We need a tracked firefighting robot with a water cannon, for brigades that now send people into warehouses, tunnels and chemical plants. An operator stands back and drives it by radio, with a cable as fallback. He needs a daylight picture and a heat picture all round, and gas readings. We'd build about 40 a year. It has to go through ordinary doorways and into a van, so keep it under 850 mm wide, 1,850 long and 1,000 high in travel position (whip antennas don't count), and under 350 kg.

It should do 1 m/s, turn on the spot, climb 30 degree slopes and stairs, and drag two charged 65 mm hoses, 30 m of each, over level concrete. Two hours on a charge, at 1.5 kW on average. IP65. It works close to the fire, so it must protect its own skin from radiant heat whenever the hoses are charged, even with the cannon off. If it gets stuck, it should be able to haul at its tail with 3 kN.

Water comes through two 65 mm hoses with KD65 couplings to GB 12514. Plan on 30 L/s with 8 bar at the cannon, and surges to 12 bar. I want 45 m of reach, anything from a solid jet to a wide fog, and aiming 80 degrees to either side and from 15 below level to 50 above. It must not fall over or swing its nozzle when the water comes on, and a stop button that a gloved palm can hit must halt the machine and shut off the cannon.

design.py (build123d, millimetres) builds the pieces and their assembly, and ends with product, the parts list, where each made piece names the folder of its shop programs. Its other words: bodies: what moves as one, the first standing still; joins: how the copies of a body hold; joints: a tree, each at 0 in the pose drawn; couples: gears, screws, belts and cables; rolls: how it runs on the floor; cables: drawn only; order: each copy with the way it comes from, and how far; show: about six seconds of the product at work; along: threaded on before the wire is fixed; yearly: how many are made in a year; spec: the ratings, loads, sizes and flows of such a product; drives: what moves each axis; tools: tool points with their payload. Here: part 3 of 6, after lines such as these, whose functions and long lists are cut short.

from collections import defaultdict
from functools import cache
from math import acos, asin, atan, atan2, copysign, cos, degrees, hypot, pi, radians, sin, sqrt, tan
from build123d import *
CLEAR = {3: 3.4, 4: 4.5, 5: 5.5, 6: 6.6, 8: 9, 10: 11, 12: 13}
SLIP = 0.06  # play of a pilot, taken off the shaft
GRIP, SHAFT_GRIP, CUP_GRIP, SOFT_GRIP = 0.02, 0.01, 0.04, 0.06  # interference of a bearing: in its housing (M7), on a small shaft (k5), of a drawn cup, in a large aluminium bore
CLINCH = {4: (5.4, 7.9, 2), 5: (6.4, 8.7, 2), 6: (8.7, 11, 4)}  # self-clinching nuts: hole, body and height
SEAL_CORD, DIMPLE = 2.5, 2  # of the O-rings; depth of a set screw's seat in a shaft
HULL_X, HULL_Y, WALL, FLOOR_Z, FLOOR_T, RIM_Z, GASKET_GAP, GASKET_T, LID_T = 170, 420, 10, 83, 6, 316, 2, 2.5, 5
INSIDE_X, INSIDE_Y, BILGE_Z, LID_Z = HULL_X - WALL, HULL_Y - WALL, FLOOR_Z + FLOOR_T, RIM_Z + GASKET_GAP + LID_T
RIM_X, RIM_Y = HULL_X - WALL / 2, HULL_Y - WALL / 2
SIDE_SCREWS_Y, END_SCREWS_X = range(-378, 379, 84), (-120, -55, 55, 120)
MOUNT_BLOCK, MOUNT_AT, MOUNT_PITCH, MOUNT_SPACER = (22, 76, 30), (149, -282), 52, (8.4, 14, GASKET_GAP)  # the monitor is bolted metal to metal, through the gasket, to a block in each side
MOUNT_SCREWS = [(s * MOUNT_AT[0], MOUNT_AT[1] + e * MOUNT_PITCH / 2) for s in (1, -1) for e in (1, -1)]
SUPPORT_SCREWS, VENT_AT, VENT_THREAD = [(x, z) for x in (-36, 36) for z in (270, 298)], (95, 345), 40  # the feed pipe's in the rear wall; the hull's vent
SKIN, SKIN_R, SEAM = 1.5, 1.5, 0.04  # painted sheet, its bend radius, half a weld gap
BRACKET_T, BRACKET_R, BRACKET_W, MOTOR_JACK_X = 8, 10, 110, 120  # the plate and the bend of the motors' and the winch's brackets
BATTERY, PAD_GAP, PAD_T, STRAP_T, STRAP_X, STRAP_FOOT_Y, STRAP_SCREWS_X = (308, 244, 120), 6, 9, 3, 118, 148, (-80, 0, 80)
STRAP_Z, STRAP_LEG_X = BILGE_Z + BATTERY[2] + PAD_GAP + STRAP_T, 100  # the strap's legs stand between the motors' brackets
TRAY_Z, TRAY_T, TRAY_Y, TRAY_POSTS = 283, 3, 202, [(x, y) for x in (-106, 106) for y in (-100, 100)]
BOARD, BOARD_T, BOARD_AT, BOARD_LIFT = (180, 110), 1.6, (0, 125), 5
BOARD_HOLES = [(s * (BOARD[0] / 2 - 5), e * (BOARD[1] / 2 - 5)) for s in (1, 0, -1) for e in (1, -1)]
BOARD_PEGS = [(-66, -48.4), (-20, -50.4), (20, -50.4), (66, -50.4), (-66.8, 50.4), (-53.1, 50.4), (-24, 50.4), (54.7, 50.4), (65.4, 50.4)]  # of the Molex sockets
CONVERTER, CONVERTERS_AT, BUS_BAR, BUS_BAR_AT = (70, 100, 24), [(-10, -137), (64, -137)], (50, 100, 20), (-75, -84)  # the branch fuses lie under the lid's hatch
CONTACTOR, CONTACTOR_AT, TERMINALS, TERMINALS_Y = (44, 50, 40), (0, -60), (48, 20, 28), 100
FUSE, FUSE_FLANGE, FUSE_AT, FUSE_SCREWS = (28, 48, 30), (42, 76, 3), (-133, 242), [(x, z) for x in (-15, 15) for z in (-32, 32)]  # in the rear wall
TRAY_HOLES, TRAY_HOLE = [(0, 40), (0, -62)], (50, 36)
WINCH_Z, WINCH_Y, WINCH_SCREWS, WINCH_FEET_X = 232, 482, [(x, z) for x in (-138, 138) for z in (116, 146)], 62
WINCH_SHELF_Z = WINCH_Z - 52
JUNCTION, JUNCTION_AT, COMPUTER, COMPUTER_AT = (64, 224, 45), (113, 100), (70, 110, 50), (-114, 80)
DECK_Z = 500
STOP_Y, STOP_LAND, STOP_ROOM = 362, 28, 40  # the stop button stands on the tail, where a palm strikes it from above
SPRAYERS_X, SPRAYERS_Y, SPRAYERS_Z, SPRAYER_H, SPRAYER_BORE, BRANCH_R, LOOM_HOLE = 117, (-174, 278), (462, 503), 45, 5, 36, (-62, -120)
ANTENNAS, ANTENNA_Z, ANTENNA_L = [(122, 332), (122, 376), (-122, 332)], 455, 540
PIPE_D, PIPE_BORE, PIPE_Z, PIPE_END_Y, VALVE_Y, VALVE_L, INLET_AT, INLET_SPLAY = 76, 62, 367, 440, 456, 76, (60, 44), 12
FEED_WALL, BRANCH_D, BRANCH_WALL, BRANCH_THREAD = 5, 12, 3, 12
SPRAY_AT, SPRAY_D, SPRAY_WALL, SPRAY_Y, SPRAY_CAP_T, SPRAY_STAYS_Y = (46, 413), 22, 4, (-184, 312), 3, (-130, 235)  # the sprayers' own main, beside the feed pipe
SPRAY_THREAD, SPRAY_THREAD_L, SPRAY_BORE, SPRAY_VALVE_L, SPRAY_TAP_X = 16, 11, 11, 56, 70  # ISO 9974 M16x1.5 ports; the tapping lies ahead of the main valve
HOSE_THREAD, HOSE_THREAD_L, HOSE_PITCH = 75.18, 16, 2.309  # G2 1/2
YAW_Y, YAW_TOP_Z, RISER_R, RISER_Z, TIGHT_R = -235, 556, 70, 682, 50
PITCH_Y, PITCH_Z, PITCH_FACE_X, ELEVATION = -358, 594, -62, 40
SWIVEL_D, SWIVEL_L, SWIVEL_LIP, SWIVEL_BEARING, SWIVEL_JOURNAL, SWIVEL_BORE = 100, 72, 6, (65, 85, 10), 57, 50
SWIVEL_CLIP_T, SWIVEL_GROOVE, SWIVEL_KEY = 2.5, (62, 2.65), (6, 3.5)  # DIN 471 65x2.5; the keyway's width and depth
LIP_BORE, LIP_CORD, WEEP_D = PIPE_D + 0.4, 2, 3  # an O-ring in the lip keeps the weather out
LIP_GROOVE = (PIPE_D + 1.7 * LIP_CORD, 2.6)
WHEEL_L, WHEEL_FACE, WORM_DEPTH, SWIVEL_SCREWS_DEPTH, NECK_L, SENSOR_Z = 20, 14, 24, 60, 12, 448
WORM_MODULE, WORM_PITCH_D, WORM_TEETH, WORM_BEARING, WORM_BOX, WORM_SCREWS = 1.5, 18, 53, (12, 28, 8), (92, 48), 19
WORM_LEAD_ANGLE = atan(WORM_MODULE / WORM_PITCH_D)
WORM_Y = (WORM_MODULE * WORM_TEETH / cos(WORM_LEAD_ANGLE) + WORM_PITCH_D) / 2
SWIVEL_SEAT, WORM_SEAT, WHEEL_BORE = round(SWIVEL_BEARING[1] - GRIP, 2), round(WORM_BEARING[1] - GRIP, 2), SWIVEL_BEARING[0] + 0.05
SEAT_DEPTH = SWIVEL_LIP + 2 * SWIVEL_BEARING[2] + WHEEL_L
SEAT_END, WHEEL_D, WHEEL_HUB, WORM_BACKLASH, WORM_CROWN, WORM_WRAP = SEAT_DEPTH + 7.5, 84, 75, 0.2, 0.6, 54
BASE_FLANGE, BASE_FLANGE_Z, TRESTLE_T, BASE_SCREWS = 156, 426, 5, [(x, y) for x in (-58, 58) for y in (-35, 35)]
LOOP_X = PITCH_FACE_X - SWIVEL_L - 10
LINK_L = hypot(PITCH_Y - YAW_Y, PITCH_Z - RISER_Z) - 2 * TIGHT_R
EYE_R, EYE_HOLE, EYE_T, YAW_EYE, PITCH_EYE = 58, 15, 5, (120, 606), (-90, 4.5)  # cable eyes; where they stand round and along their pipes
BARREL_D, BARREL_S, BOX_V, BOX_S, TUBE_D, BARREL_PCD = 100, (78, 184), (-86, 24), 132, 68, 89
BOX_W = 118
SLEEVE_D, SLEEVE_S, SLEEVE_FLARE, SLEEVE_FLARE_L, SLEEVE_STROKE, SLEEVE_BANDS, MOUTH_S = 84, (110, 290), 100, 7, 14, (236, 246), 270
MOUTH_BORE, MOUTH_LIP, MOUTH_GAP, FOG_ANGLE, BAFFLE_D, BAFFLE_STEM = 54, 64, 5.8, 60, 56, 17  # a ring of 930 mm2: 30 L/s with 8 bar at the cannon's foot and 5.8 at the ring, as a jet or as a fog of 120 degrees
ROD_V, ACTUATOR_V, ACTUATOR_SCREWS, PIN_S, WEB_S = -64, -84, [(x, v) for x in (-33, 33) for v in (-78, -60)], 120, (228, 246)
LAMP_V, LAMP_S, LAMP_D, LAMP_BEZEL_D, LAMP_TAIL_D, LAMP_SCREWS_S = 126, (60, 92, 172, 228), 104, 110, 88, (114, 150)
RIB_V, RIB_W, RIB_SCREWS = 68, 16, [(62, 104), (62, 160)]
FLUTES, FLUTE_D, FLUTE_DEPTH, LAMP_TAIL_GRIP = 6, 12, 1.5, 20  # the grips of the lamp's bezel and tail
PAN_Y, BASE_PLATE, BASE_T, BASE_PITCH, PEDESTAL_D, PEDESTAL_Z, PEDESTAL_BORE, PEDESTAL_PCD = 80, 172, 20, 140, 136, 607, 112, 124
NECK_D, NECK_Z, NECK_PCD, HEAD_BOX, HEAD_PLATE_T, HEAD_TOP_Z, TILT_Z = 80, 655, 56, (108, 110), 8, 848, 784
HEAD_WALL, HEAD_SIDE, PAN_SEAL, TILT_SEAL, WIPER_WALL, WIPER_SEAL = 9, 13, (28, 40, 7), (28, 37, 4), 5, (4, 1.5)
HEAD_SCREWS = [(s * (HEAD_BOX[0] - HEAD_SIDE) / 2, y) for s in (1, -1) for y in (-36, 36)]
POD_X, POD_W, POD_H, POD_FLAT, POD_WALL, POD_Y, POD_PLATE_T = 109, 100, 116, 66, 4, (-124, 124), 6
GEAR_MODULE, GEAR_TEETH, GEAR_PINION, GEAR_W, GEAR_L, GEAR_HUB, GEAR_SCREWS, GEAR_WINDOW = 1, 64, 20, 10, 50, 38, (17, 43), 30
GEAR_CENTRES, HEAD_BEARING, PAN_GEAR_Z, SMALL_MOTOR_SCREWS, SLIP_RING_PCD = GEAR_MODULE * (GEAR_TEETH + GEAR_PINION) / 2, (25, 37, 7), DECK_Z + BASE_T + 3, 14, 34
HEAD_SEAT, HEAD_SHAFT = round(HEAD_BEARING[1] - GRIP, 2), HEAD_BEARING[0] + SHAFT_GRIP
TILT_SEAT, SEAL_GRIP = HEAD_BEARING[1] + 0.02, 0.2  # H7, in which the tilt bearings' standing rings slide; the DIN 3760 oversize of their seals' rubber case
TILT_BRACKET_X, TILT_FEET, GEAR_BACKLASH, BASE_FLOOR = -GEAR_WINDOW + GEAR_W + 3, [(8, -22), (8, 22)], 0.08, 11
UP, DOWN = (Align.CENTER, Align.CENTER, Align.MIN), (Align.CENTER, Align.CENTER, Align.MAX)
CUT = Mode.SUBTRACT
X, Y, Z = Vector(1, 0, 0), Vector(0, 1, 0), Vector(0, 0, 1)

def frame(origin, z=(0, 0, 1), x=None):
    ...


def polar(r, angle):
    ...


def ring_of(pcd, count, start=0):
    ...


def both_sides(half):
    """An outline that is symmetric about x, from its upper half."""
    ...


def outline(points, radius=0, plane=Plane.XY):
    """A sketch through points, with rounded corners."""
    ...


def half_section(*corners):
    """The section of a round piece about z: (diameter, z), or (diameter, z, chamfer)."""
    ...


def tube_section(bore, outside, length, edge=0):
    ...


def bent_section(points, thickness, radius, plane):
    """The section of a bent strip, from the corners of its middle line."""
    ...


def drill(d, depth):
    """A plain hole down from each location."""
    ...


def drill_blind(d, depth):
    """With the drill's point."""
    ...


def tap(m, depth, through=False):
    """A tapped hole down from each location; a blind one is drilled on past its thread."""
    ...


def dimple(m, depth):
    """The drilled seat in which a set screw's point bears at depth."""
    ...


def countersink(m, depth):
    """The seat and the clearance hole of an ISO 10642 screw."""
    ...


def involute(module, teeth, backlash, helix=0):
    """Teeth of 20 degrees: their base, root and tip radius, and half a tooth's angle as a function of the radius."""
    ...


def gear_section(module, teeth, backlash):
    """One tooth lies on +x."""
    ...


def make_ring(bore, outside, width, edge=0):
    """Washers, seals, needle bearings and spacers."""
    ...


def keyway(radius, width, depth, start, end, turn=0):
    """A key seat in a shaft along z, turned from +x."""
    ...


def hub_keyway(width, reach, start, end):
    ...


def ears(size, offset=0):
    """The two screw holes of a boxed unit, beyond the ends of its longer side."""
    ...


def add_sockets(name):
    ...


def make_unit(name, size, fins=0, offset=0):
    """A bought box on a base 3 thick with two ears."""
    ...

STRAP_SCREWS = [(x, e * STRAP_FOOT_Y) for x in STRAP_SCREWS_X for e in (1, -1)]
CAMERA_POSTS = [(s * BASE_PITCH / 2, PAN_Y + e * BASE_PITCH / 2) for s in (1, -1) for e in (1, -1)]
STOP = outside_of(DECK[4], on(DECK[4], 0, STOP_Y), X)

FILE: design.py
def make_antenna_bridge():
    top, leg, foot = ANTENNA_Z - LID_Z - 1.5, 143, 1.5
    half = [(leg, top), (leg, foot), (HULL_X + 2, foot)]
    with BuildPart() as part:
        extrude(bent_section([(-x, z) for x, z in half[::-1]] + half, 3, 3, Plane.XZ.offset(-318)), amount=-72)
        with Locations(*[(*at, top + 1.5) for at in ANTENNAS]):
            drill(CLINCH[6][0], 3)
        with Locations((0, (STOP * Pos(0, 0, -36)).position.Y, top + 1.5)):
            drill(STOP_ROOM, 3)  # for the stop button's contacts
        with Locations(*[(s * RIM_X, SIDE_SCREWS_Y[-1], 3) for s in (1, -1)]):
            drill(CLEAR[5], 3)
    return part.part


# ---------------------------------------------------------------- electrics
def make_battery():
    with BuildPart() as part:
        Box(*BATTERY, align=UP)
        fillet(part.edges().filter_by(Axis.Z), 6)
        with Locations((0, TERMINALS_Y, BATTERY[2])):
            Box(*TERMINALS, align=UP)
        add_sockets("Battery")
    return part.part


def make_battery_pad():
    """As cut; the strap, or the hull's side, squeezes it by a third."""
    with BuildPart() as part:
        Box(50, BATTERY[1] - 20, PAD_T, align=UP)
    return part.part


STRAP_EARS = [(CONTACTOR_AT[0] + x, CONTACTOR_AT[1] + y) for x, y in ears(CONTACTOR)]


def make_battery_strap():
    top, leg = STRAP_Z - BILGE_Z - STRAP_T / 2, BATTERY[1] / 2 + 1 + STRAP_T / 2
    half = [(leg, top), (leg, STRAP_T / 2), (STRAP_FOOT_Y + 9, STRAP_T / 2)]
    with BuildPart() as part:
        extrude(bent_section([(-y, z) for y, z in half[::-1]] + half, STRAP_T, STRAP_T, Plane.YZ), amount=STRAP_X, both=True)
        with GridLocations(2 * STRAP_X, 2 * STRAP_FOOT_Y, 2, 2):
            Box(2 * (STRAP_X - STRAP_LEG_X), 2 * (STRAP_FOOT_Y - leg + 3 * STRAP_T), top + STRAP_T, align=UP, mode=CUT)
        with Locations(*[(*at, STRAP_T) for at in STRAP_SCREWS]):
            drill(CLINCH[6][0], STRAP_T)
        with Locations((0, 0, top + STRAP_T / 2)):
            with Locations((0, TERMINALS_Y)):
                Box(TERMINALS[0] + 4 * PAD_GAP, TERMINALS[1] + 8, STRAP_T, align=DOWN, mode=CUT)
            with Locations(*TRAY_POSTS):
                drill(CLINCH[5][0], STRAP_T)
            with Locations(*STRAP_EARS):
                drill(CLINCH[4][0], STRAP_T)
    return part.part


def make_tray_post():
    """Hexagon spacer, M5 male and female."""
    with BuildPart() as part:
        with BuildSketch():
            RegularPolygon(5, 6, major_radius=False)
        extrude(amount=TRAY_Z - STRAP_Z)
        Cylinder(2.5, 6, align=DOWN)
        with Locations((0, 0, TRAY_Z - STRAP_Z)):
            tap(5, 12, through=True)
    return part.part


TRAY_UNITS = [(CONVERTER, CONVERTERS_AT[0]), (CONVERTER, CONVERTERS_AT[1]), (BUS_BAR, BUS_BAR_AT)]
TRAY_EARS = [(at[0] + x, at[1] + y) for size, at in TRAY_UNITS for x, y in ears(size)]


def make_tray():
    with BuildPart() as part:
        with BuildSketch():
            RectangleRounded(2 * STRAP_X, 2 * TRAY_Y, 10)
            with Locations(*TRAY_POSTS):
                Circle(CLEAR[5] / 2, mode=CUT)
            with Locations(*TRAY_HOLES):
                SlotOverall(*TRAY_HOLE, mode=CUT)
        extrude(amount=TRAY_T)
        with Locations(*[(*at, TRAY_T) for at in TRAY_EARS]):
            drill(4, TRAY_T)  # for flush studs: the flipper motors lie close below
        with Locations(*[(BOARD_AT[0] + x, BOARD_AT[1] + y, TRAY_T) for x, y in BOARD_HOLES]):
            tap(3, TRAY_T, through=True)
    return part.part


def make_control_board():
    """Its LED serves on the bench, with the lid off."""
    with BuildPart() as part:
        with BuildSketch():
            Rectangle(*BOARD)
            with Locations(*BOARD_HOLES):
                Circle(1.6, mode=CUT)
            with Locations(*BOARD_PEGS):
                Circle(1.5, mode=CUT)
        extrude(amount=BOARD_T)
    return part.part


def make_junction_box():
    """Eighteen M12 sockets with room for a finger between them, and four M23 sockets: the 12 V rail, the two trunks and the slip ring."""
    with BuildPart() as part:
        add(make_unit("Junction box", JUNCTION))
        add_sockets("Trunk")
    return part.part


def make_main_fuse():
    """A service disconnect, its panel face at z = 0. The plug holds the fuses; pulled by hand, it isolates the battery."""
    wide, high, deep = FUSE
    with BuildPart() as part:
        for size, start, end in (((wide, high), -deep, 0), (FUSE_FLANGE[:2], 0, FUSE_FLANGE[2]), ((wide + 4, high + 4), 0, 40), ((14, high), 40, 62)):
            with BuildSketch(Plane.XY.offset(start)):
                RectangleRounded(*size, 6)
            extrude(amount=end - start)
        with Locations((0, 0, 40)):
            Box(wide, high - 14, 16, align=UP, mode=CUT)  # its handle
        with Locations(*[(*at, FUSE_FLANGE[2]) for at in FUSE_SCREWS]):
            drill(CLEAR[4], FUSE_FLANGE[2])
        add_sockets("Main fuse")
    return part.part


def make_panel_switch(head, high):
    """A sealed 22 mm device, M22x1, its panel face at z = 0."""
    with BuildPart() as part:
        revolve(half_section((0, -48), (19, -48), (19, -20), (22, -20), (22, 0), (30, 0), (30, 8), (18, 8), (18, high - 10), (head, high - 10), (head, high, 4), (0, high)), Axis.Z)
    return part.part


def make_winch_bracket():
    """In the product's coordinates, from the rear wall."""
    with BuildPart() as part:
        extrude(bent_section([(BRACKET_T / 2, 102), (BRACKET_T / 2, WINCH_SHELF_Z - BRACKET_T / 2), (104, WINCH_SHELF_Z - BRACKET_T / 2)], BRACKET_T, BRACKET_R, Plane.YZ), amount=154, both=True)
        with Locations(*[frame((x, BRACKET_T, z), (0, 1, 0)) for x, z in WINCH_SCREWS]):
            drill(CLEAR[8], BRACKET_T)
        with Locations(*[(x, WINCH_Y - HULL_Y + y, WINCH_SHELF_Z) for x in (-WINCH_FEET_X, WINCH_FEET_X) for y in (-26, 26)]):
            drill(CLEAR[8], BRACKET_T)
    return part.part


def make_winch():
    """Frame, motor, gear case and fairlead, with the hook stowed against it; the drum's axis is x."""
    low = WINCH_SHELF_Z - WINCH_Z
    with BuildPart() as part:
        for x, d, length in ((50, 74, 92), (-50, 92, -62)):
            with Locations((x / 50 * WINCH_FEET_X, 0, low)):
                Box(24, 80, -low + 44, align=UP)
            with BuildSketch(Plane.YZ.offset(x)):
                Circle(d / 2)
            extrude(amount=length)
        with Locations((0, 45, -8)):
            Box(148, 10, 52)
            Box(90, 10, 16, mode=CUT)
            Box(12, 40, 20, align=(Align.CENTER, Align.MIN, Align.CENTER))
        with Locations((0, 102, -8)):
            Torus(20, 6)
        add_sockets("Winch")
        Cylinder(8.05, 120, rotation=(0, 90, 0), mode=CUT)
        with Locations(*[frame((x, y, low), (0, 0, -1)) for x in (-WINCH_FEET_X, WINCH_FEET_X) for y in (-26, 26)]):
            tap(8, 14, through=True)
    return part.part


def make_winch_drum():
    """With its rope wound on."""
    half = [(16, 59.9), (16, 49.5), (76, 49.5), (76, 45), (62, 45)]
    with BuildPart() as part:
        revolve(half_section((0, 59.9), *half, *[(d, -z) for d, z in half[::-1]], (0, -59.9)), Axis.Z)
    return part.part


# ---------------------------------------------------------------- waterway
def elbow_path(radius, angle, lead, tail):
    """From the origin along +x, turning towards +y."""
    with BuildLine() as path:
        if lead:
            Line((0, 0), (lead, 0))
        arc = CenterArc((lead, radius), radius, -90, angle)
        if tail:
            Line(arc @ 1, arc @ 1 + (arc % 1) * tail)
    return path.wire()


def elbow(*route):
    with BuildPart() as part:
        with BuildSketch(Plane.YZ):
            Circle(PIPE_D / 2)
            Circle(PIPE_BORE / 2, mode=CUT)
        sweep(path=elbow_path(*route))
    return part.part


TIGHT_ROUTE = (TIGHT_R, 90, 0, 0)
RISER_ROUTE = (RISER_R, 90, RISER_Z - RISER_R - YAW_TOP_Z - NECK_L, -LOOP_X - RISER_R)


def make_tight_elbow():
    return elbow(*TIGHT_ROUTE)


def make_riser():
    return elbow(*RISER_ROUTE)


def make_link_pipe():
    with BuildPart() as part:
        revolve(tube_section(PIPE_D - 2 * FEED_WALL, PIPE_D, LINK_L), Axis.Z)
    return part.part


def pipe_eye(reach, hole):
    """It stands on a pipe whose axis is z."""
    with BuildPart() as part:
        with BuildSketch():
            with Locations((reach / 2, 0)):
                SlotCenterToCenter(reach, hole + 10)
            Circle(PIPE_D / 2, mode=CUT)
            with Locations((reach, 0)):
                Circle(hole / 2, mode=CUT)
        extrude(amount=EYE_T)
    return part.part


def make_cable_eye():
    return pipe_eye(EYE_R, EYE_HOLE)


def make_spray_stay():
    return pipe_eye(hypot(SPRAY_AT[0], SPRAY_AT[1] - PIPE_Z), SPRAY_D + 0.2)


FEED_START = YAW_Y + TIGHT_R


def make_feed_pipe():
    with BuildPart() as part:
        revolve(tube_section(PIPE_D - 2 * FEED_WALL, PIPE_D, PIPE_END_Y - FEED_START), Axis.Z)
    return part.part


def make_pipe_nipple():
    start = VALVE_Y - PIPE_END_Y
    with BuildPart() as part:
        revolve(half_section((PIPE_BORE, 0), (PIPE_D, 0), (PIPE_D, start - 6), (84, start - 6, 0.5), (84, start, 0.5), (71.5, start), (71.5, start + 4), (HOSE_THREAD, start + 4), (HOSE_THREAD, start + HOSE_THREAD_L, 1.6), (PIPE_BORE, start + HOSE_THREAD_L, 0.5)), Axis.Z)
    return part.part

def make_pipe_support():
    """It takes the hoses' drag straight to the rear wall; x runs across the hull, y up from the pipe's axis."""
    low = min(z for _, z in SUPPORT_SCREWS) - 16 - PIPE_Z
    with BuildPart() as part:
        with BuildSketch():
            half = [(56, low), (56, 24), (24, 54)]
            add(outline(half + [(-x, y) for x, y in half[::-1]], 6))
            Circle(PIPE_D / 2 + 0.1, mode=CUT)
            with Locations(*[(x, z - PIPE_Z) for x, z in SUPPORT_SCREWS]):
                Circle(CLEAR[8] / 2, mode=CUT)
        extrude(amount=WALL)
    return part.part


def make_pressure_sensor():
    """M14x1.5 under its hexagon."""
    with BuildPart() as part:
        revolve(half_section((0, -12), (14, -12, 1), (14, 0), (18, 0), (18, 48, 1), (0, 48)), Axis.Z)
        with BuildSketch():
            RegularPolygon(9.5, 6, major_radius=False)
        extrude(amount=10)
        add_sockets("Pressure sensor")
    return part.part


def make_spray_pipe():
    """From its capped front end along z; the spray valve screws into the other."""
    length = SPRAY_Y[1] - SPRAY_Y[0]
    with BuildPart() as part:
        revolve(tube_section(SPRAY_D - 2 * SPRAY_WALL, SPRAY_D, length), Axis.Z)
        with Locations(*[frame((SPRAY_D / 2, 0, y - SPRAY_Y[0]), X) for y in SPRAYERS_Y]):
            drill(BRANCH_D + 0.1, SPRAY_D)
        with Locations((0, 0, length)):
            tap(SPRAY_THREAD, SPRAY_THREAD_L + 3, through=True)
    return part.part


def make_spray_cap():
    with BuildPart() as part:
        Cylinder(SPRAY_D / 2, SPRAY_CAP_T, align=DOWN)
    return part.part


SPRAY_BALL_D, SPRAY_STEM = 19, frame((0, 0, SPRAY_VALVE_L / 2 - 2), -X, Z)


def make_spray_valve():
    """Ball valve along z, its male outlet below z = 0; the actuator stands on -x."""
    with BuildPart() as part:
        revolve(half_section((SPRAY_BORE, -SPRAY_THREAD_L), (SPRAY_THREAD, -SPRAY_THREAD_L, 0.8), (SPRAY_THREAD, 0), (28, 0, 1), (28, SPRAY_VALVE_L, 1), (SPRAY_BORE, SPRAY_VALVE_L)), Axis.Z)
        with Locations((0, 0, SPRAY_VALVE_L)):
            tap(SPRAY_THREAD, SPRAY_THREAD_L + 2, through=True)
        with Locations(SPRAY_STEM):
            with Locations((0, 0, 10)):
                Cylinder(9, 14, align=UP)
            with Locations((0, 0, 24)):
                Box(48, 40, 44, align=UP)
            Sphere(SPRAY_BALL_D / 2 + 0.03, mode=CUT)
            Cylinder(3.03, 40, align=UP, mode=CUT)
        add_sockets("Spray valve")
    return part.part


def make_spray_ball():
    """Its stem is z; it is drawn shut."""
    with BuildPart() as part:
        Sphere(SPRAY_BALL_D / 2)
        Cylinder(3, 39.9, align=UP)
        Cylinder(SPRAY_BORE / 2, SPRAY_BALL_D, rotation=(90, 0, 0), mode=CUT)
    return part.part


HOSE_ENDS = [Location(), frame((SPRAY_AT[0] - SPRAY_TAP_X, 0, VALVE_Y + VALVE_L - SPRAY_Y[1] - SPRAY_VALVE_L), -Z)]


def make_spray_hose():
    """From the spray valve along z to the collecting head, with a swivel nipple at each end."""
    (aside, _, length), ferrule, bowed = HOSE_ENDS[1].position, 10, 80
    with BuildPart() as part:
        with BuildLine(Plane.XZ):
            bow = TangentArc((0, ferrule), (aside / 2, (ferrule + bowed) / 2), tangent=(0, 1))
            TangentArc(bow @ 1, (aside, bowed), tangent=bow % 1)
            Line((aside, bowed), (aside, length - ferrule))
        with BuildSketch(Plane.XY.offset(ferrule)):
            Circle(SPRAY_BORE / 2 + 3)
            Circle(SPRAY_BORE / 2, mode=CUT)
        sweep()
        nipple = half_section((SPRAY_BORE, -SPRAY_THREAD_L), (SPRAY_THREAD, -SPRAY_THREAD_L, 0.8), (SPRAY_THREAD, 0), (21, 0), (21, ferrule, 1), (SPRAY_BORE, ferrule))
        with Locations(*HOSE_ENDS):
            add(revolve(nipple, Axis.Z, mode=Mode.PRIVATE))
    return part.part


BRANCH_START = SPRAY_D / 2 - SPRAY_WALL - 1
BRANCHES = {"Front branch": (0, 1), "Rear branch": (1, 1), "Front cross branch": (0, -1), "Rear cross branch": (1, -1)}  # its row of sprayers, and its side


def branch_route(name):
    k, s = BRANCHES[name]
    return BRANCH_R, 90, SPRAYERS_X - s * SPRAY_AT[0] - BRANCH_START - BRANCH_R, SPRAYERS_Z[k] + BRANCH_THREAD - SPRAY_AT[1] - BRANCH_R


def branch(name):
    """M12 at its upper end."""
    with BuildPart() as part:
        with BuildSketch(Plane.YZ):
            Circle(BRANCH_D / 2)
            Circle(BRANCH_D / 2 - BRANCH_WALL, mode=CUT)
        sweep(path=elbow_path(*branch_route(name)))
    return part.part


def make_front_branch():
    return branch("Front branch")


def make_rear_branch():
    return branch("Rear branch")


def make_front_cross_branch():
    return branch("Front cross branch")


def make_rear_cross_branch():
    return branch("Rear cross branch")


def make_sprayer():
    """Six jets, aimed 30 degrees down, keep the shell wet."""
    with BuildPart() as part:
        revolve(half_section((0, SPRAYER_H), (10, SPRAYER_H, 1), (10, 32), (20, 27), (20, 0, 0.5), (0, 0)), Axis.Z)
        with Locations(Rot(180, 0, 0)):
            tap(12, 14)
            drill_blind(SPRAYER_BORE, SPRAYER_H - 4)
        with PolarLocations(0, 6), Locations(Pos(0, 0, SPRAYER_H - 6) * Rot(0, 120, 0)):
            Cylinder(0.75, 8, align=UP, mode=CUT)
    return part.part


def make_valve_body():
    """Butterfly valve, G2 1/2 at both ends, along z; its actuator stands on +y."""
    with BuildPart() as part:
        revolve(half_section((HOSE_THREAD, 0), (104, 0, 3), (104, VALVE_L, 3), (HOSE_THREAD, VALVE_L), (HOSE_THREAD, VALVE_L - HOSE_THREAD_L - 1), (64, VALVE_L - HOSE_THREAD_L - 1), (64, HOSE_THREAD_L + 1), (HOSE_THREAD, HOSE_THREAD_L + 1)), Axis.Z)
        with Locations(frame((0, 48, VALVE_L / 2), (0, 1, 0), (1, 0, 0))):
            Cylinder(17, 30, align=UP)
            with Locations((0, 0, 28)):
                Box(84, VALVE_L - 4, 38, align=UP)  # within the body's faces, so that the collecting head screws on past it
            with Locations((0, 0, 66)):
                Box(60, 56, 22, align=UP)
            with Locations((0, 0, 12)):
                drill(10.05, 100)
        add_sockets("Valve")
    return part.part


def make_valve_disc():
    """Its stem is z."""
    with BuildPart() as part:
        Sphere(32)
        Box(70, 6, 70, mode=Mode.INTERSECT)
        with Locations((0, 0, -39.9)):
            Cylinder(5, 99.8, align=UP)
    return part.part


INLETS = [frame((s * INLET_AT[0], 0, INLET_AT[1]), (s * sin(radians(INLET_SPLAY)), 0, cos(radians(INLET_SPLAY))), (0, 1, 0)) for s in (1, -1)]
SPRAY_TAP = frame((-SPRAY_TAP_X, SPRAY_AT[1] - PIPE_Z, 0), -Z)


def make_collecting_head():
    """Two G2 1/2 inlets with check flaps into one outlet on -z; the drain cock hangs on -y, and the sprayers' tapping lies on +y."""
    with BuildPart() as part:
        Cylinder(HOSE_THREAD / 2, HOSE_THREAD_L, align=DOWN)
        with BuildSketch():
            SlotCenterToCenter(2 * INLET_AT[0] - 16, 92)
        extrude(amount=36)
        with Locations(*INLETS):
            Cylinder(45, 30, align=DOWN)
        with Locations(frame((0, -45, 18), -Y, X)):
            Cylinder(8, 20, align=UP)
            with Locations((0, 10, 11)):
                Box(22, 8, 5)
        with Locations(SPRAY_TAP):
            Cylinder(13, 29, align=DOWN)
            tap(SPRAY_THREAD, SPRAY_THREAD_L + 2, through=True)
            drill(SPRAY_BORE + 2, 25)
        with Locations(frame(SPRAY_TAP.position + Z * 19, Y)):
            drill(SPRAY_BORE, 28)
        Cylinder(PIPE_BORE / 2, 2 * HOSE_THREAD_L, mode=CUT)
        with BuildSketch(Plane.XY.offset(4)):
            SlotCenterToCenter(2 * INLET_AT[0] - 16, 64)
        extrude(amount=22, mode=CUT)
        with Locations(*INLETS):
            drill(HOSE_THREAD, 13)
            drill(PIPE_BORE, 30)
    return part.part


def make_hose_coupling():
    """KD65 to GB 12514, on G2 1/2."""
    with BuildPart() as part:
        revolve(half_section((58, -12), (HOSE_THREAD, -12), (HOSE_THREAD, 0), (84, 0), (84, 16), (100, 22), (100, 40, 2), (82, 40), (82, 30), (58, 30)), Axis.Z)
        with Locations((0, 0, 40)), PolarLocations(44, 2):
            Box(6, 24, 9, align=UP)
    return part.part


def make_monitor_bracket():
    """x and z as in the product, about the yaw axis; the feed pipe drops into its notch."""
    top, foot, front, rear = BASE_FLANGE_Z - TRESTLE_T / 2, LID_Z + TRESTLE_T / 2, MOUNT_AT[1] - MOUNT_BLOCK[1] / 2 - YAW_Y, 47
    half = [(90, top), (124, foot), (INSIDE_X, foot)]
    with BuildPart() as part:
        extrude(bent_section([(-x, z) for x, z in half[::-1]] + half, TRESTLE_T, 8, Plane.XZ.offset(-rear)), amount=rear - front)
        with BuildSketch(Plane.XY.offset(BASE_FLANGE_Z)), Locations((0, rear / 2)):
            SlotCenterToCenter(rear, PIPE_D + 8, rotation=90)
        extrude(amount=-TRESTLE_T, mode=CUT)
        with Locations(*[(*at, BASE_FLANGE_Z) for at in BASE_SCREWS], *[(x, y - YAW_Y, LID_Z + TRESTLE_T) for x, y in MOUNT_SCREWS]):
            drill(CLEAR[8], TRESTLE_T)
    return part.part


# ---------------------------------------------------------------- swivel, the same for yaw and pitch (z = 0 is the housing's face)
SWIVEL_SCREWS = [frame((*polar(SWIVEL_D / 2, a), -SWIVEL_SCREWS_DEPTH), (*polar(1, a), 0)) for a in range(30, 360, 60)]
WORM_ENDS = [frame((s * WORM_BOX[0] / 2, WORM_Y, -WORM_DEPTH), (s, 0, 0), (0, 1, 0)) for s in (1, -1)]
WORM_END_SCREWS = [(a * WORM_SCREWS, b * WORM_SCREWS) for a in (1, -1) for b in (1, -1)]
SEAL_DEPTH, SEAL_GROOVE, BASE_PILOT, BASE_BORE = SWIVEL_L - 6, (SWIVEL_JOURNAL + 1.6 * SEAL_CORD, 3.4), SWIVEL_SEAT - SLIP, SWIVEL_JOURNAL + 0.2
SENSOR_PORT = frame((0, SWIVEL_D / 2 - 1, SENSOR_Z - YAW_TOP_Z), Y, X)
WEEP = frame((-SWIVEL_D / 2, 0, WEEP_D / 2 - SEAT_END - 0.8), -X)  # what passes the pressure seal runs out here, short of the bearings; on the pitch swivel it looks down
GREASE_PORT = frame((0, WORM_Y + WORM_BOX[1] / 2, -WORM_DEPTH), Y)


def make_swivel_housing():
    with BuildPart() as part:
        with BuildSketch():
            Circle(SWIVEL_D / 2)
            Rectangle(WORM_BOX[0], WORM_Y + WORM_BOX[1] / 2, align=(Align.CENTER, Align.MIN))
            fillet([v for v in vertices() if 1 < v.Y < SWIVEL_D / 2], 12)
        extrude(amount=-WORM_BOX[1])
        with Locations((0, 0, -WORM_BOX[1])):
            Cylinder(SWIVEL_D / 2, SWIVEL_L - WORM_BOX[1], align=DOWN)
        drill(LIP_BORE, SWIVEL_LIP)
        with Locations((0, 0, (LIP_GROOVE[1] - SWIVEL_LIP) / 2)):
            drill(*LIP_GROOVE)
        with Locations(frame((0, 0, -SWIVEL_L), (0, 0, -1))):
            drill(SWIVEL_SEAT, SWIVEL_L - SWIVEL_LIP)
        with Locations(*WORM_ENDS):
            drill(24, WORM_BOX[0] / 2)
            drill(WORM_SEAT, WORM_BEARING[2])
            with Locations(*WORM_END_SCREWS):
                tap(4, 8)
        with Locations(*SWIVEL_SCREWS):
            countersink(5, 9)
        with Locations(WEEP):
            drill(WEEP_D + 0.5, 9)
        with Locations(GREASE_PORT):
            tap(8, WORM_BOX[1] / 2, through=True)
    return part.part


def make_spigot():
    """Seat, journal and groove are finished after welding. The keyway is open, so that the key slides in under the wheel."""
    seat, (groove, wide) = SWIVEL_BEARING[0] + SHAFT_GRIP, SWIVEL_GROOVE
    with BuildPart() as part:
        revolve(half_section((PIPE_BORE, NECK_L), (PIPE_D, NECK_L), (PIPE_D, -SWIVEL_LIP, 1), (seat, -SWIVEL_LIP), (seat, -SEAT_DEPTH), (groove, -SEAT_DEPTH), (groove, -SEAT_DEPTH - wide), (seat, -SEAT_DEPTH - wide),
                             (seat, -SEAT_END, 0.5), (SWIVEL_JOURNAL, -SEAT_END), (SWIVEL_JOURNAL, -SWIVEL_L, 1), (SWIVEL_BORE, -SWIVEL_L), (SWIVEL_BORE, -SWIVEL_LIP)), Axis.Z)
        keyway(SWIVEL_BEARING[0] / 2, *SWIVEL_KEY, SWIVEL_KEY[0] / 2 - WHEEL_TOP, -SEAT_END - SWIVEL_KEY[0])
    return part.part


WHEEL_TOP = SWIVEL_LIP + SWIVEL_BEARING[2]


def swivel_base(*foot):
    """The pilot that closes the housing and seals on the spigot, over a foot."""
    floor, (groove, wide) = -SEAT_END - 1, SEAL_GROOVE
    with BuildPart() as part:
        revolve(half_section((81, -SEAT_DEPTH), (BASE_PILOT, -SEAT_DEPTH, 0.6), (BASE_PILOT, -SWIVEL_L), (SWIVEL_D, -SWIVEL_L, 0.5), *foot, (BASE_BORE, -SWIVEL_L - 2), (BASE_BORE, -SEAL_DEPTH - wide / 2),
                             (groove, -SEAL_DEPTH - wide / 2), (groove, wide / 2 - SEAL_DEPTH), (BASE_BORE, wide / 2 - SEAL_DEPTH), (BASE_BORE, floor, 1), (81, floor)), Axis.Z)
        with Locations(*[at * Pos(0, 0, (BASE_PILOT - SWIVEL_D) / 2) for at in SWIVEL_SCREWS]):
            tap(5, 8)
        with Locations(WEEP):
            drill(WEEP_D, 11)
    return part.part


def make_yaw_base():
    flange, end = BASE_FLANGE_Z - YAW_TOP_Z, PIPE_Z + TIGHT_R - YAW_TOP_Z
    with BuildPart() as part:
        add(swivel_base((SWIVEL_D, flange + 10), (BASE_FLANGE, flange + 10, 1), (BASE_FLANGE, flange, 0.5), (PIPE_D, flange), (PIPE_D, end), (PIPE_BORE, end), (PIPE_BORE, -SWIVEL_L - 8)))
        with Locations(*[(*at, flange + 10) for at in BASE_SCREWS]):
            drill(CLEAR[8], 10)
        with Locations(SENSOR_PORT):
            Cylinder(11, 2, align=UP, mode=CUT)
            tap(14, 21, through=True)
    return part.part


def make_pitch_base():
    """Its weld lies close, so pilot, bore and groove are finished after welding."""
    end = LOOP_X - PITCH_FACE_X
    return swivel_base((SWIVEL_D, -SWIVEL_L - 4, 0.5), (PIPE_D, -SWIVEL_L - 4), (PIPE_D, end), (PIPE_BORE, end))


def worm_gap(angle):
    """The section of a tooth gap at an angle round the worm; it opens a little toward the faces."""
    _, root, tip, half = involute(WORM_MODULE, WORM_TEETH, WORM_BACKLASH + WORM_CROWN * (angle / WORM_WRAP) ** 2, WORM_LEAD_ANGLE)
    with BuildSketch() as section:
        with BuildLine():
            flanks = [ThreePointArc(*[polar(r, 90 + side * (180 / WORM_TEETH - half(r))) for r in (root, (root + tip) / 2, tip + 0.3)]) for side in (1, -1)]
            for share in (0, 1):
                Line(flanks[0] @ share, flanks[1] @ share)
        make_face()
    return Pos(WORM_LEAD * angle / 360, WORM_Y, -WORM_DEPTH) * Rot(angle, 0, 0) * Pos(0, -WORM_Y) * section.sketch.face()


def make_worm_wheel():
    """Throated: each gap winds round the worm, so the flanks bear along lines, with 265 MPa at 45 N m."""
    tip = WORM_Y - WORM_PITCH_D / 2 + WORM_MODULE
    top, low, end = WHEEL_FACE / 2 - WORM_DEPTH, -WHEEL_FACE / 2 - WORM_DEPTH, -WHEEL_TOP - WHEEL_L
    with BuildPart() as gap:
        loft([worm_gap(WORM_WRAP * k / 3) for k in range(-3, 4)])
    with BuildPart() as part:
        revolve(half_section((WHEEL_BORE, -WHEEL_TOP, 0.4), (WHEEL_HUB, -WHEEL_TOP), (WHEEL_HUB, top), (WHEEL_D, top), (WHEEL_D, low), (WHEEL_HUB, low), (WHEEL_HUB, end), (WHEEL_BORE, end, 0.4)), Axis.Z)
        with Locations((0, 0, -WORM_DEPTH)):
            Torus(WORM_Y, WORM_Y - tip, mode=CUT)
        with PolarLocations(0, WORM_TEETH):
            add(gap.part, mode=CUT)
        hub_keyway(SWIVEL_KEY[0], SWIVEL_BEARING[0] / 2 + 2.8, -SWIVEL_L, 0)
    return part.part


WORM_LEAD, WORM_HALF, WORM_ROOT, WORM_TIP = pi * WORM_MODULE, 15, WORM_PITCH_D - 2.5 * WORM_MODULE, WORM_PITCH_D + 2 * WORM_MODULE
WORM_GROOVE = WORM_LEAD / 2 - 2.5 * WORM_MODULE * tan(radians(20)) + 0.1
WORM_NECK = 13.5


def worm_blank():
    """The thread runs out on a cone of 45 degrees at each end, which leaves no feather edge."""
    end, shoulder = WORM_BOX[0] / 2, WORM_BOX[0] / 2 - WORM_BEARING[2]
    half = [(WORM_TIP, WORM_HALF - (WORM_TIP - WORM_NECK) / 2), (WORM_NECK, WORM_HALF), (WORM_NECK, shoulder - 5), (14.6, shoulder - 5), (14.6, shoulder),
            (WORM_BEARING[0] + SHAFT_GRIP, shoulder), (WORM_BEARING[0] + SHAFT_GRIP, end - 0.5, 0.5), (0, end - 0.5)]
    with BuildPart() as part:
        revolve(half_section(*half, *[(c[0], -c[1], *c[2:]) for c in half[::-1]]), Axis.Z)
    return part.part


def make_worm():
    flare = (WORM_TIP + 1 - WORM_ROOT) / 2 * tan(radians(20))
    groove = outline(both_sides([(WORM_ROOT / 2, WORM_GROOVE / 2), (WORM_TIP / 2 + 0.5, WORM_GROOVE / 2 + flare)]), plane=Plane.XZ)
    turn = Solid.sweep(groove.face(), Wire([Edge.make_helix(WORM_LEAD, WORM_LEAD, WORM_PITCH_D / 2)]), is_frenet=True)
    with BuildPart() as part:
        add(worm_blank())
        for k in range(-4, 4):
            add(Pos(0, 0, k * WORM_LEAD) * turn, mode=CUT)
        with Locations((0, 0, WORM_BOX[0] / 2)):
            Box(4, 20, 6.5, align=DOWN, mode=CUT)  # takes the motor's tang
        with Locations(frame((0, 0, -WORM_BOX[0] / 2), (0, 0, -1))):
            drill(6.1, 3)  # takes the encoder's magnet
    return part.part


def worm_flange():
    with BuildPart() as part:
        with BuildSketch():
            RectangleRounded(WORM_BOX[1], WORM_BOX[1], 3)
            with Locations(*WORM_END_SCREWS):
                Circle(CLEAR[4] / 2, mode=CUT)
        extrude(amount=5)
        with Locations((0, 0, 0.5)):
            drill(20, 0.5)
    return part.part


def make_worm_encoder():
    """It reads the magnet in the worm's end."""
    with BuildPart() as part:
        add(worm_flange())
        with BuildSketch(Plane.XY.offset(5)):
            Rectangle(WORM_BOX[1] - 4, WORM_BOX[1] - 4)
            with Locations(*WORM_END_SCREWS):
                Circle(6, mode=CUT)
        extrude(amount=26)
        add_sockets("Worm encoder")
    return part.part


def make_swivel_motor():
    with BuildPart() as part:
        add(worm_flange())
        with Locations((0, 0, 5)):
            Cylinder(22, 79, align=UP)
        chamfer(part.edges().sort_by(Axis.Z)[-1], 1.5)
        with Locations((0, 0, 20)):
            drill(8.05, 20)
        add_sockets("Swivel motor")
    return part.part


def make_swivel_output():
    with BuildPart() as part:
        Cylinder(4, 20, align=UP)
        Box(3.96, 6.9, 6, align=DOWN)
    return part.part


# ---------------------------------------------------------------- nozzle and lamp (z is s, y is v)
BARREL_SCREWS = [polar(BARREL_PCD / 2, a) for a in (0, 55, 110, -55, -110)]


def on_cone(d, gap=0):
    """A corner of the mouth's cone, or of the baffle's at a gap from it."""
    return d, MOUTH_S + (d - MOUTH_LIP) / 2 / tan(radians(FOG_ANGLE)) + gap / sin(radians(FOG_ANGLE))


def make_nozzle_tube():
    flange, bore = BARREL_S[0] - 8, MOUTH_BORE
    with BuildPart() as part:
        revolve(half_section((PIPE_BORE, TIGHT_R), (PIPE_D, TIGHT_R), (PIPE_D, flange), (BARREL_D, flange, 0.5), (BARREL_D, BARREL_S[0], 0.5), (TUBE_D, BARREL_S[0]),
                             (TUBE_D, 248), (TUBE_D - 4, 248), (TUBE_D - 4, 251.4), (TUBE_D, 251.4), (TUBE_D, MOUTH_S, 1), on_cone(MOUTH_LIP), on_cone(bore), (bore, WEB_S[1]), (0, WEB_S[1]), (0, WEB_S[0]), (bore, WEB_S[0]), (bore, BARREL_S[0])), Axis.Z)
        with BuildSketch(Plane.XY.offset(WEB_S[0])):
            Circle(bore / 2 - 0.5)
            Circle(9.5, mode=CUT)
            with PolarLocations(bore / 4, 3):
                Rectangle(bore / 2, 4, mode=CUT)
            fillet(vertices(), 4.2)
        extrude(amount=WEB_S[1] - WEB_S[0], mode=CUT)
        with Locations((0, 0, WEB_S[1])):
            tap(12, WEB_S[1] - WEB_S[0], through=True)
        with Locations(*[(*at, BARREL_S[0]) for at in BARREL_SCREWS]):
            drill(CLEAR[4], 8)
    return part.part


def make_baffle():
    """M12 at its foot."""
    with BuildPart() as part:
        revolve(half_section((0, WEB_S[0]), (12, WEB_S[0], 1.2), (12, WEB_S[1] - 3), (9.4, WEB_S[1] - 3), (9.4, WEB_S[1]), (BAFFLE_STEM, WEB_S[1]),
                             on_cone(BAFFLE_STEM, MOUTH_GAP), on_cone(BAFFLE_D, MOUTH_GAP), (BAFFLE_D, MOUTH_S + 13, 1), (22, MOUTH_S + 13), (22, MOUTH_S + 20, 2), (0, MOUTH_S + 20)), Axis.Z)
        with Locations((14.5, 0, MOUTH_S + 13), (-14.5, 0, MOUTH_S + 13)):
            Box(12, 24, 8, align=UP, mode=CUT)  # flats 17 across
    return part.part


def make_sleeve():
    """Run out, as drawn, its bore turns the cone of water into a jet; drawn back, it lets the fog pass."""
    start, end = SLEEVE_S
    bands = [corner for s in SLEEVE_BANDS for corner in ((SLEEVE_D, s), (SLEEVE_D - 2, s), (SLEEVE_D - 2, s + 4), (SLEEVE_D, s + 4))]
    with BuildPart() as part:
        revolve(half_section((TUBE_D + 0.2, start, 1), (SLEEVE_D, start, 1), *bands, (SLEEVE_D, end - 26), (SLEEVE_FLARE, end - 4), (SLEEVE_FLARE, end, 0.8), (SLEEVE_FLARE - 7, end), (TUBE_D + 0.2, end - SLEEVE_FLARE_L)), Axis.Z)
        with Locations(frame((0, -SLEEVE_D / 2, PIN_S), (0, -1, 0))):
            tap(6, 9, through=True)
    return part.part


def make_nozzle_housing():
    start, end = BARREL_S
    with BuildPart() as part:
        for top in (end, BOX_S):
            with BuildSketch(Plane.XY.offset(start)):
                Circle(BARREL_D / 2)
                Rectangle(RIB_W, RIB_V, align=(Align.CENTER, Align.MIN))
                if top == BOX_S:
                    with Locations((0, sum(BOX_V) / 2)):
                        Rectangle(BOX_W, BOX_V[1] - BOX_V[0])
                fillet([v for v in vertices() if v.Y > 1 and abs(hypot(v.X, v.Y) - BARREL_D / 2) < 0.01], 10.5)
            extrude(amount=top - start)
        with Locations((0, 0, end)):
            drill(SLEEVE_D + 0.6, end - SLEEVE_S[0] + SLEEVE_STROKE)
            drill(TUBE_D + SLIP, end - start)
        extrude(outline([(-11, -79), (11, -79), (11, -22), (-11, -22)], 6.5, Plane.XY.offset(start)), amount=PIN_S + 8.5 - start, mode=CUT)
        with Locations(frame((0, BOX_V[0], PIN_S), (0, -1, 0))):
            drill(14, 9)
        for m, places in ((4, BARREL_SCREWS), (5, ACTUATOR_SCREWS)):
            with Locations(*[frame((*at, start), (0, 0, -1)) for at in places]):
                tap(m, 10)
        with Locations(*[frame((RIB_W / 2, *at), (1, 0, 0)) for at in RIB_SCREWS]):
            tap(5, RIB_W, through=True)
    return part.part


def make_actuator():
    face = BARREL_S[0]
    with BuildPart() as part:
        with Locations((0, -69.5, face)):
            Box(80, 33, 6, align=DOWN)
        with Locations((0, ACTUATOR_V + 3, face - 6)):
            Box(48, 56, 30, align=DOWN)
        with Locations((0, ACTUATOR_V, face - 36)):
            Cylinder(23, 72, align=DOWN)
        add_sockets("Sleeve actuator")
        with Locations((0, ROD_V, face)):
            drill(10.05, 30)
        with Locations(*[(*at, face) for at in ACTUATOR_SCREWS]):
            drill(CLEAR[5], 6)
    return part.part


def make_actuator_rod():
    with BuildPart() as part:
        with Locations((0, ROD_V, PIN_S - 5)):
            Cylinder(5, PIN_S - SLEEVE_STROKE - BARREL_S[0] + 25, align=DOWN)
        with Locations(frame((0, ROD_V, PIN_S), (0, 1, 0))):
            Cylinder(8, 14)
            Cylinder(CLEAR[6] / 2, 14, mode=CUT)
    return part.part


LAMP_FLAT = LAMP_D / 2 - 2


def make_lamp_bracket():
    top = LAMP_V - LAMP_FLAT
    with BuildPart() as part:
        extrude(bent_section([(RIB_W / 2 + 1.5, 56), (RIB_W / 2 + 1.5, top - 1.5), (-14, top - 1.5)], 3, 3, Plane.XY.offset(94)), amount=76)
        with Locations(*[frame((RIB_W / 2 + 3, *at), (1, 0, 0)) for at in RIB_SCREWS], *[frame((-5, top, s), (0, 1, 0)) for s in LAMP_SCREWS_S]):
            drill(CLEAR[5], 3)
    return part.part


def make_lamp_body():
    """M60x1.5 behind, M96x1.5 in front."""
    _, start, end, _ = LAMP_S
    with BuildPart() as part:
        revolve(half_section((60, start + 3), (61, start + 3), (61, start), (LAMP_D, start, 1.5), (LAMP_D, end), (93.6, end), (93.6, end + 3), (96, end + 3), (96, end + 12, 1), (84, end + 12, 0.5), (84, start + 12), (60, start + 12)), Axis.Z)
        with Locations((0, -LAMP_FLAT - 5, start)):
            Box(60, 10, end - start, align=UP, mode=CUT)
        with Locations(*[frame((-5, -LAMP_FLAT, s), (0, -1, 0)) for s in LAMP_SCREWS_S]):
            tap(5, 10, through=True)
    return part.part


def flutes(d, start, end):
    with Locations((0, 0, start)), PolarLocations((d + FLUTE_D) / 2 - FLUTE_DEPTH, FLUTES):
        Cylinder(FLUTE_D / 2, end - start, align=UP, mode=CUT)


def make_lamp_tail():
    start, end = LAMP_S[:2]
    with BuildPart() as part:
        revolve(half_section((7, start), (LAMP_TAIL_D, start, 4), (LAMP_TAIL_D, end), (57.6, end), (57.6, end + 3), (60, end + 3), (60, end + 11, 1), (48, end + 11), (48, start + 6), (7, start + 6)), Axis.Z)
        flutes(LAMP_TAIL_D, start, start + LAMP_TAIL_GRIP)
    return part.part


def make_lamp_bezel():
    start, end = LAMP_S[2:]
    with BuildPart() as part:
        revolve(half_section((96, start), (LAMP_BEZEL_D, start, 2), (LAMP_BEZEL_D, end, 2), (98, end), (98, end - 5), (88, end - 5), (88, end - 7), (93, end - 7), (93, start + 17), (97, start + 17), (97, start + 13), (96, start + 13)), Axis.Z)
        with Locations((0, 0, end)), PolarLocations(LAMP_BEZEL_D / 2, FLUTES):
            Box(20, FLUTE_D, 4, align=DOWN, mode=CUT)
        flutes(LAMP_BEZEL_D, start, end)
    return part.part


def make_lamp_module():
    """LED, driver and reflector, sealed behind its glass."""
    start, end = LAMP_S[1] + 12, LAMP_S[3] - 7
    with BuildPart() as part:
        revolve(half_section((0, start), (83.8, start), (83.8, start + 24), (60, start + 30), (60, end - 55), (83, end - 36), (92, end - 6), (92, end), (0, end)), Axis.Z)
    return part.part


# ---------------------------------------------------------------- camera head (about the pan axis)
PLATE_Z, PAN_MOTOR_Z, HEAD_FLOOR_Z = DECK_Z + BASE_T, DECK_Z + BASE_T - 3, NECK_Z + HEAD_PLATE_T
HEAD_L, POD_L = HEAD_TOP_Z - HEAD_PLATE_T - HEAD_FLOOR_Z, POD_Y[1] - POD_Y[0] - 2 * POD_PLATE_T
STUB_AT, PAN_BEARING_TOP, TILT_BEARING_END = -POD_Y[0] - POD_PLATE_T, PEDESTAL_Z - PAN_SEAL[2], HEAD_BOX[0] / 2 - TILT_SEAL[2]


def make_camera_post():
    with BuildPart() as part:
        Cylinder(10, DECK_Z - SKIN - LID_Z, align=UP)
        with Locations((0, 0, DECK_Z - SKIN - LID_Z), Rot(180, 0, 0)):
            tap(8, 18)
    return part.part


def make_camera_base():
    with BuildPart() as part:
        extrude(outline(both_sides([(-BASE_PLATE / 2, BASE_PLATE / 2), (BASE_PLATE / 2, BASE_PLATE / 2)]), 4), amount=BASE_T)
        with Locations(*[(x, y - PAN_Y, BASE_T) for x, y in CAMERA_POSTS]):
            drill(15, BASE_T - BASE_FLOOR)
            drill(CLEAR[8], BASE_T)
        with Locations(Rot(180, 0, 0)):
            with Locations(*ring_of(PEDESTAL_PCD, 4, 45)):
                drill(10, BASE_T - BASE_FLOOR)
                drill(CLEAR[5], BASE_T)
            drill(9.5, BASE_T)
            with Locations(*ring_of(SLIP_RING_PCD, 3, 90)):
                tap(3, 9)
            with Locations((0, GEAR_CENTRES)):
                drill(37, BASE_T - 3)
                drill(13, BASE_T)
                with Locations((SMALL_MOTOR_SCREWS, 0), (-SMALL_MOTOR_SCREWS, 0)):
                    drill(CLEAR[3], BASE_T)
    return part.part


def make_pedestal():
    seat, wide = HEAD_SEAT, HEAD_BEARING[2]
    ceiling = PAN_GEAR_Z + GEAR_L
    with BuildPart() as part:
        revolve(half_section((PEDESTAL_BORE, PLATE_Z, 0.5), (PEDESTAL_D, PLATE_Z, 0.5), (PEDESTAL_D, PEDESTAL_Z, 2), (PAN_SEAL[1], PEDESTAL_Z, 0.5), (PAN_SEAL[1], PAN_BEARING_TOP),
                             (seat, PAN_BEARING_TOP, 0.5), (seat, PAN_BEARING_TOP - wide), (34, PAN_BEARING_TOP - wide), (34, ceiling + wide), (seat, ceiling + wide), (seat, ceiling, 0.5), (PEDESTAL_BORE, ceiling)), Axis.Z)
        with Locations(*[frame((*at, PLATE_Z), (0, 0, -1)) for at in ring_of(PEDESTAL_PCD, 4, 45)]):
            tap(5, 12)
        with Locations(frame((0, PEDESTAL_D / 2, PAN_GEAR_Z + GEAR_SCREWS[0]), (0, 1, 0))):
            tap(8, 14, through=True)  # way in to the gear's set screw, plugged
    return part.part


def make_neck():
    shaft, low = HEAD_SHAFT, PAN_GEAR_Z + 1
    with BuildPart() as part:
        revolve(half_section((12.5, low), (shaft, low, 0.8), (shaft, PAN_BEARING_TOP), (PAN_SEAL[0], PAN_BEARING_TOP, 0.3), (PAN_SEAL[0], PEDESTAL_Z + 1), (NECK_D, PEDESTAL_Z + 1, 0.5), (NECK_D, NECK_Z, 0.5), (12.5, NECK_Z)), Axis.Z)
        with Locations(*[(*at, NECK_Z) for at in ring_of(NECK_PCD, 4, 45)]):
            tap(5, 12)
        with Locations(frame((0, shaft / 2, PAN_GEAR_Z + GEAR_SCREWS[0]), Y)):
            dimple(5, DIMPLE)
    return part.part


def spur_gear(teeth, bore, *hub):
    with BuildPart() as part:
        extrude(gear_section(GEAR_MODULE, teeth, GEAR_BACKLASH), amount=GEAR_W)
        for d, length in hub:
            Cylinder(d / 2, length, align=UP)
        Cylinder(bore / 2, hub[-1][1], align=UP, mode=CUT)
    return part.part


def make_head_gear():
    with BuildPart() as part:
        add(spur_gear(GEAR_TEETH, HEAD_SHAFT + SLIP, (GEAR_HUB, GEAR_L - 1), (28.5, GEAR_L)))
        with Locations(*[frame((0, GEAR_HUB / 2, z), (0, 1, 0)) for z in GEAR_SCREWS]):
            tap(5, 8, through=True)
        with Locations(frame((0, GEAR_HUB / 2, GEAR_WINDOW), (0, 1, 0))):
            drill(13, 10)  # for the cameras' wires
    return part.part


def make_head_pinion():
    with BuildPart() as part:
        add(spur_gear(GEAR_PINION, 6.02, (16, GEAR_W + 8)))
        with Locations(frame((0, 8, GEAR_W + 4), (0, 1, 0))):
            tap(3, 7, through=True)
    return part.part


def make_head_motor():
    with BuildPart() as part:
        revolve(half_section((0, -54), (30, -54), (30, -48), (36, -48), (36, 0), (12, 0), (12, 2), (6.05, 2), (6.05, -12), (0, -12)), Axis.Z)
        with Locations((SMALL_MOTOR_SCREWS, 0), (-SMALL_MOTOR_SCREWS, 0)):
            tap(3, 7, through=True)
        add_sockets("Head motor")
    return part.part


def make_head_output():
    with BuildPart() as part:
        revolve(half_section((0, -12), (6, -12), (6, 24, 0.4), (0, 24)), Axis.Z)
        with Locations((0, 3, 24)):
            Box(6, 1, 15, align=DOWN, mode=CUT)  # flat for the pinion's set screw
    return part.part


def make_slip_ring():
    with BuildPart() as part:
        revolve(half_section((0, -30), (22, -30), (22, -2.5), (42, -2.5), (42, 0), (8.05, 0), (8.05, -20), (0, -20)), Axis.Z)
        with Locations(*ring_of(SLIP_RING_PCD, 3, -90)):
            drill(CLEAR[3], 2.5)
    return part.part


def make_slip_rotor():
    with BuildPart() as part:
        revolve(half_section((0, -20), (8, -20), (8, BASE_T + 16), (0, BASE_T + 16)), Axis.Z)
    return part.part


def make_slip_driver():
    """A rubber sleeve between the slip ring's rotor and the neck."""
    return make_ring(7.8, 12.7, 8)


def head_outline():
    with BuildSketch() as sketch:
        Rectangle(*HEAD_BOX)
        chamfer(vertices(), 4)
    return sketch.sketch


def make_head_floor():
    with BuildPart() as part:
        extrude(head_outline(), amount=HEAD_PLATE_T)
        with Locations((0, 0, HEAD_PLATE_T)):
            drill(16.5, HEAD_PLATE_T)
            with Locations(*ring_of(NECK_PCD, 4, 45)):
                countersink(5, HEAD_PLATE_T)
            with Locations(*HEAD_SCREWS):
                drill(CLEAR[4], HEAD_PLATE_T)
            with Locations(*TILT_FEET):
                tap(4, HEAD_PLATE_T, through=True)
    return part.part

def make_head_cap():
    with BuildPart() as part:
        extrude(head_outline(), amount=HEAD_PLATE_T)
        chamfer(part.faces().sort_by(Axis.Z)[-1].edges(), 2)
        with Locations(*[(*at, HEAD_PLATE_T) for at in HEAD_SCREWS]):
            drill(CLEAR[4], HEAD_PLATE_T)
    return part.part


def head_section():
    with BuildSketch() as sketch:
        add(head_outline())
        RectangleRounded(HEAD_BOX[0] - 2 * HEAD_SIDE, HEAD_BOX[1] - 2 * HEAD_WALL, 3, mode=CUT)
    return sketch.sketch


def make_head_box():
    with BuildPart() as part:
        extrude(head_section(), amount=HEAD_L)
        with Locations(*[frame((s * HEAD_BOX[0] / 2, 0, TILT_Z - HEAD_FLOOR_Z), (s, 0, 0)) for s in (1, -1)]):
            drill(TILT_SEAT, TILT_SEAL[2] + HEAD_BEARING[2])
            drill(34, HEAD_SIDE)
        with Locations(*[(*at, HEAD_L) for at in HEAD_SCREWS], *[frame((*at, 0), (0, 0, -1)) for at in HEAD_SCREWS]):
            tap(4, 10)
    return part.part


def make_tilt_bracket():
    axis = TILT_Z - GEAR_CENTRES - HEAD_FLOOR_Z
    with BuildPart() as part:
        extrude(bent_section([(TILT_BRACKET_X + 1.5, axis + 18), (TILT_BRACKET_X + 1.5, 1.5), (18, 1.5)], 3, 3, Plane.XZ), amount=32, both=True)
        with Locations(frame((TILT_BRACKET_X + 3, 0, axis), (1, 0, 0), (0, 1, 0))):
            drill(12.5, 3)
            with Locations((SMALL_MOTOR_SCREWS, 0), (-SMALL_MOTOR_SCREWS, 0)):
                drill(CLEAR[3], 3)
        with Locations((0, 0, 3)):
            drill(12.5, 3)
            with Locations(*TILT_FEET):
                drill(CLEAR[4], 3)
    return part.part
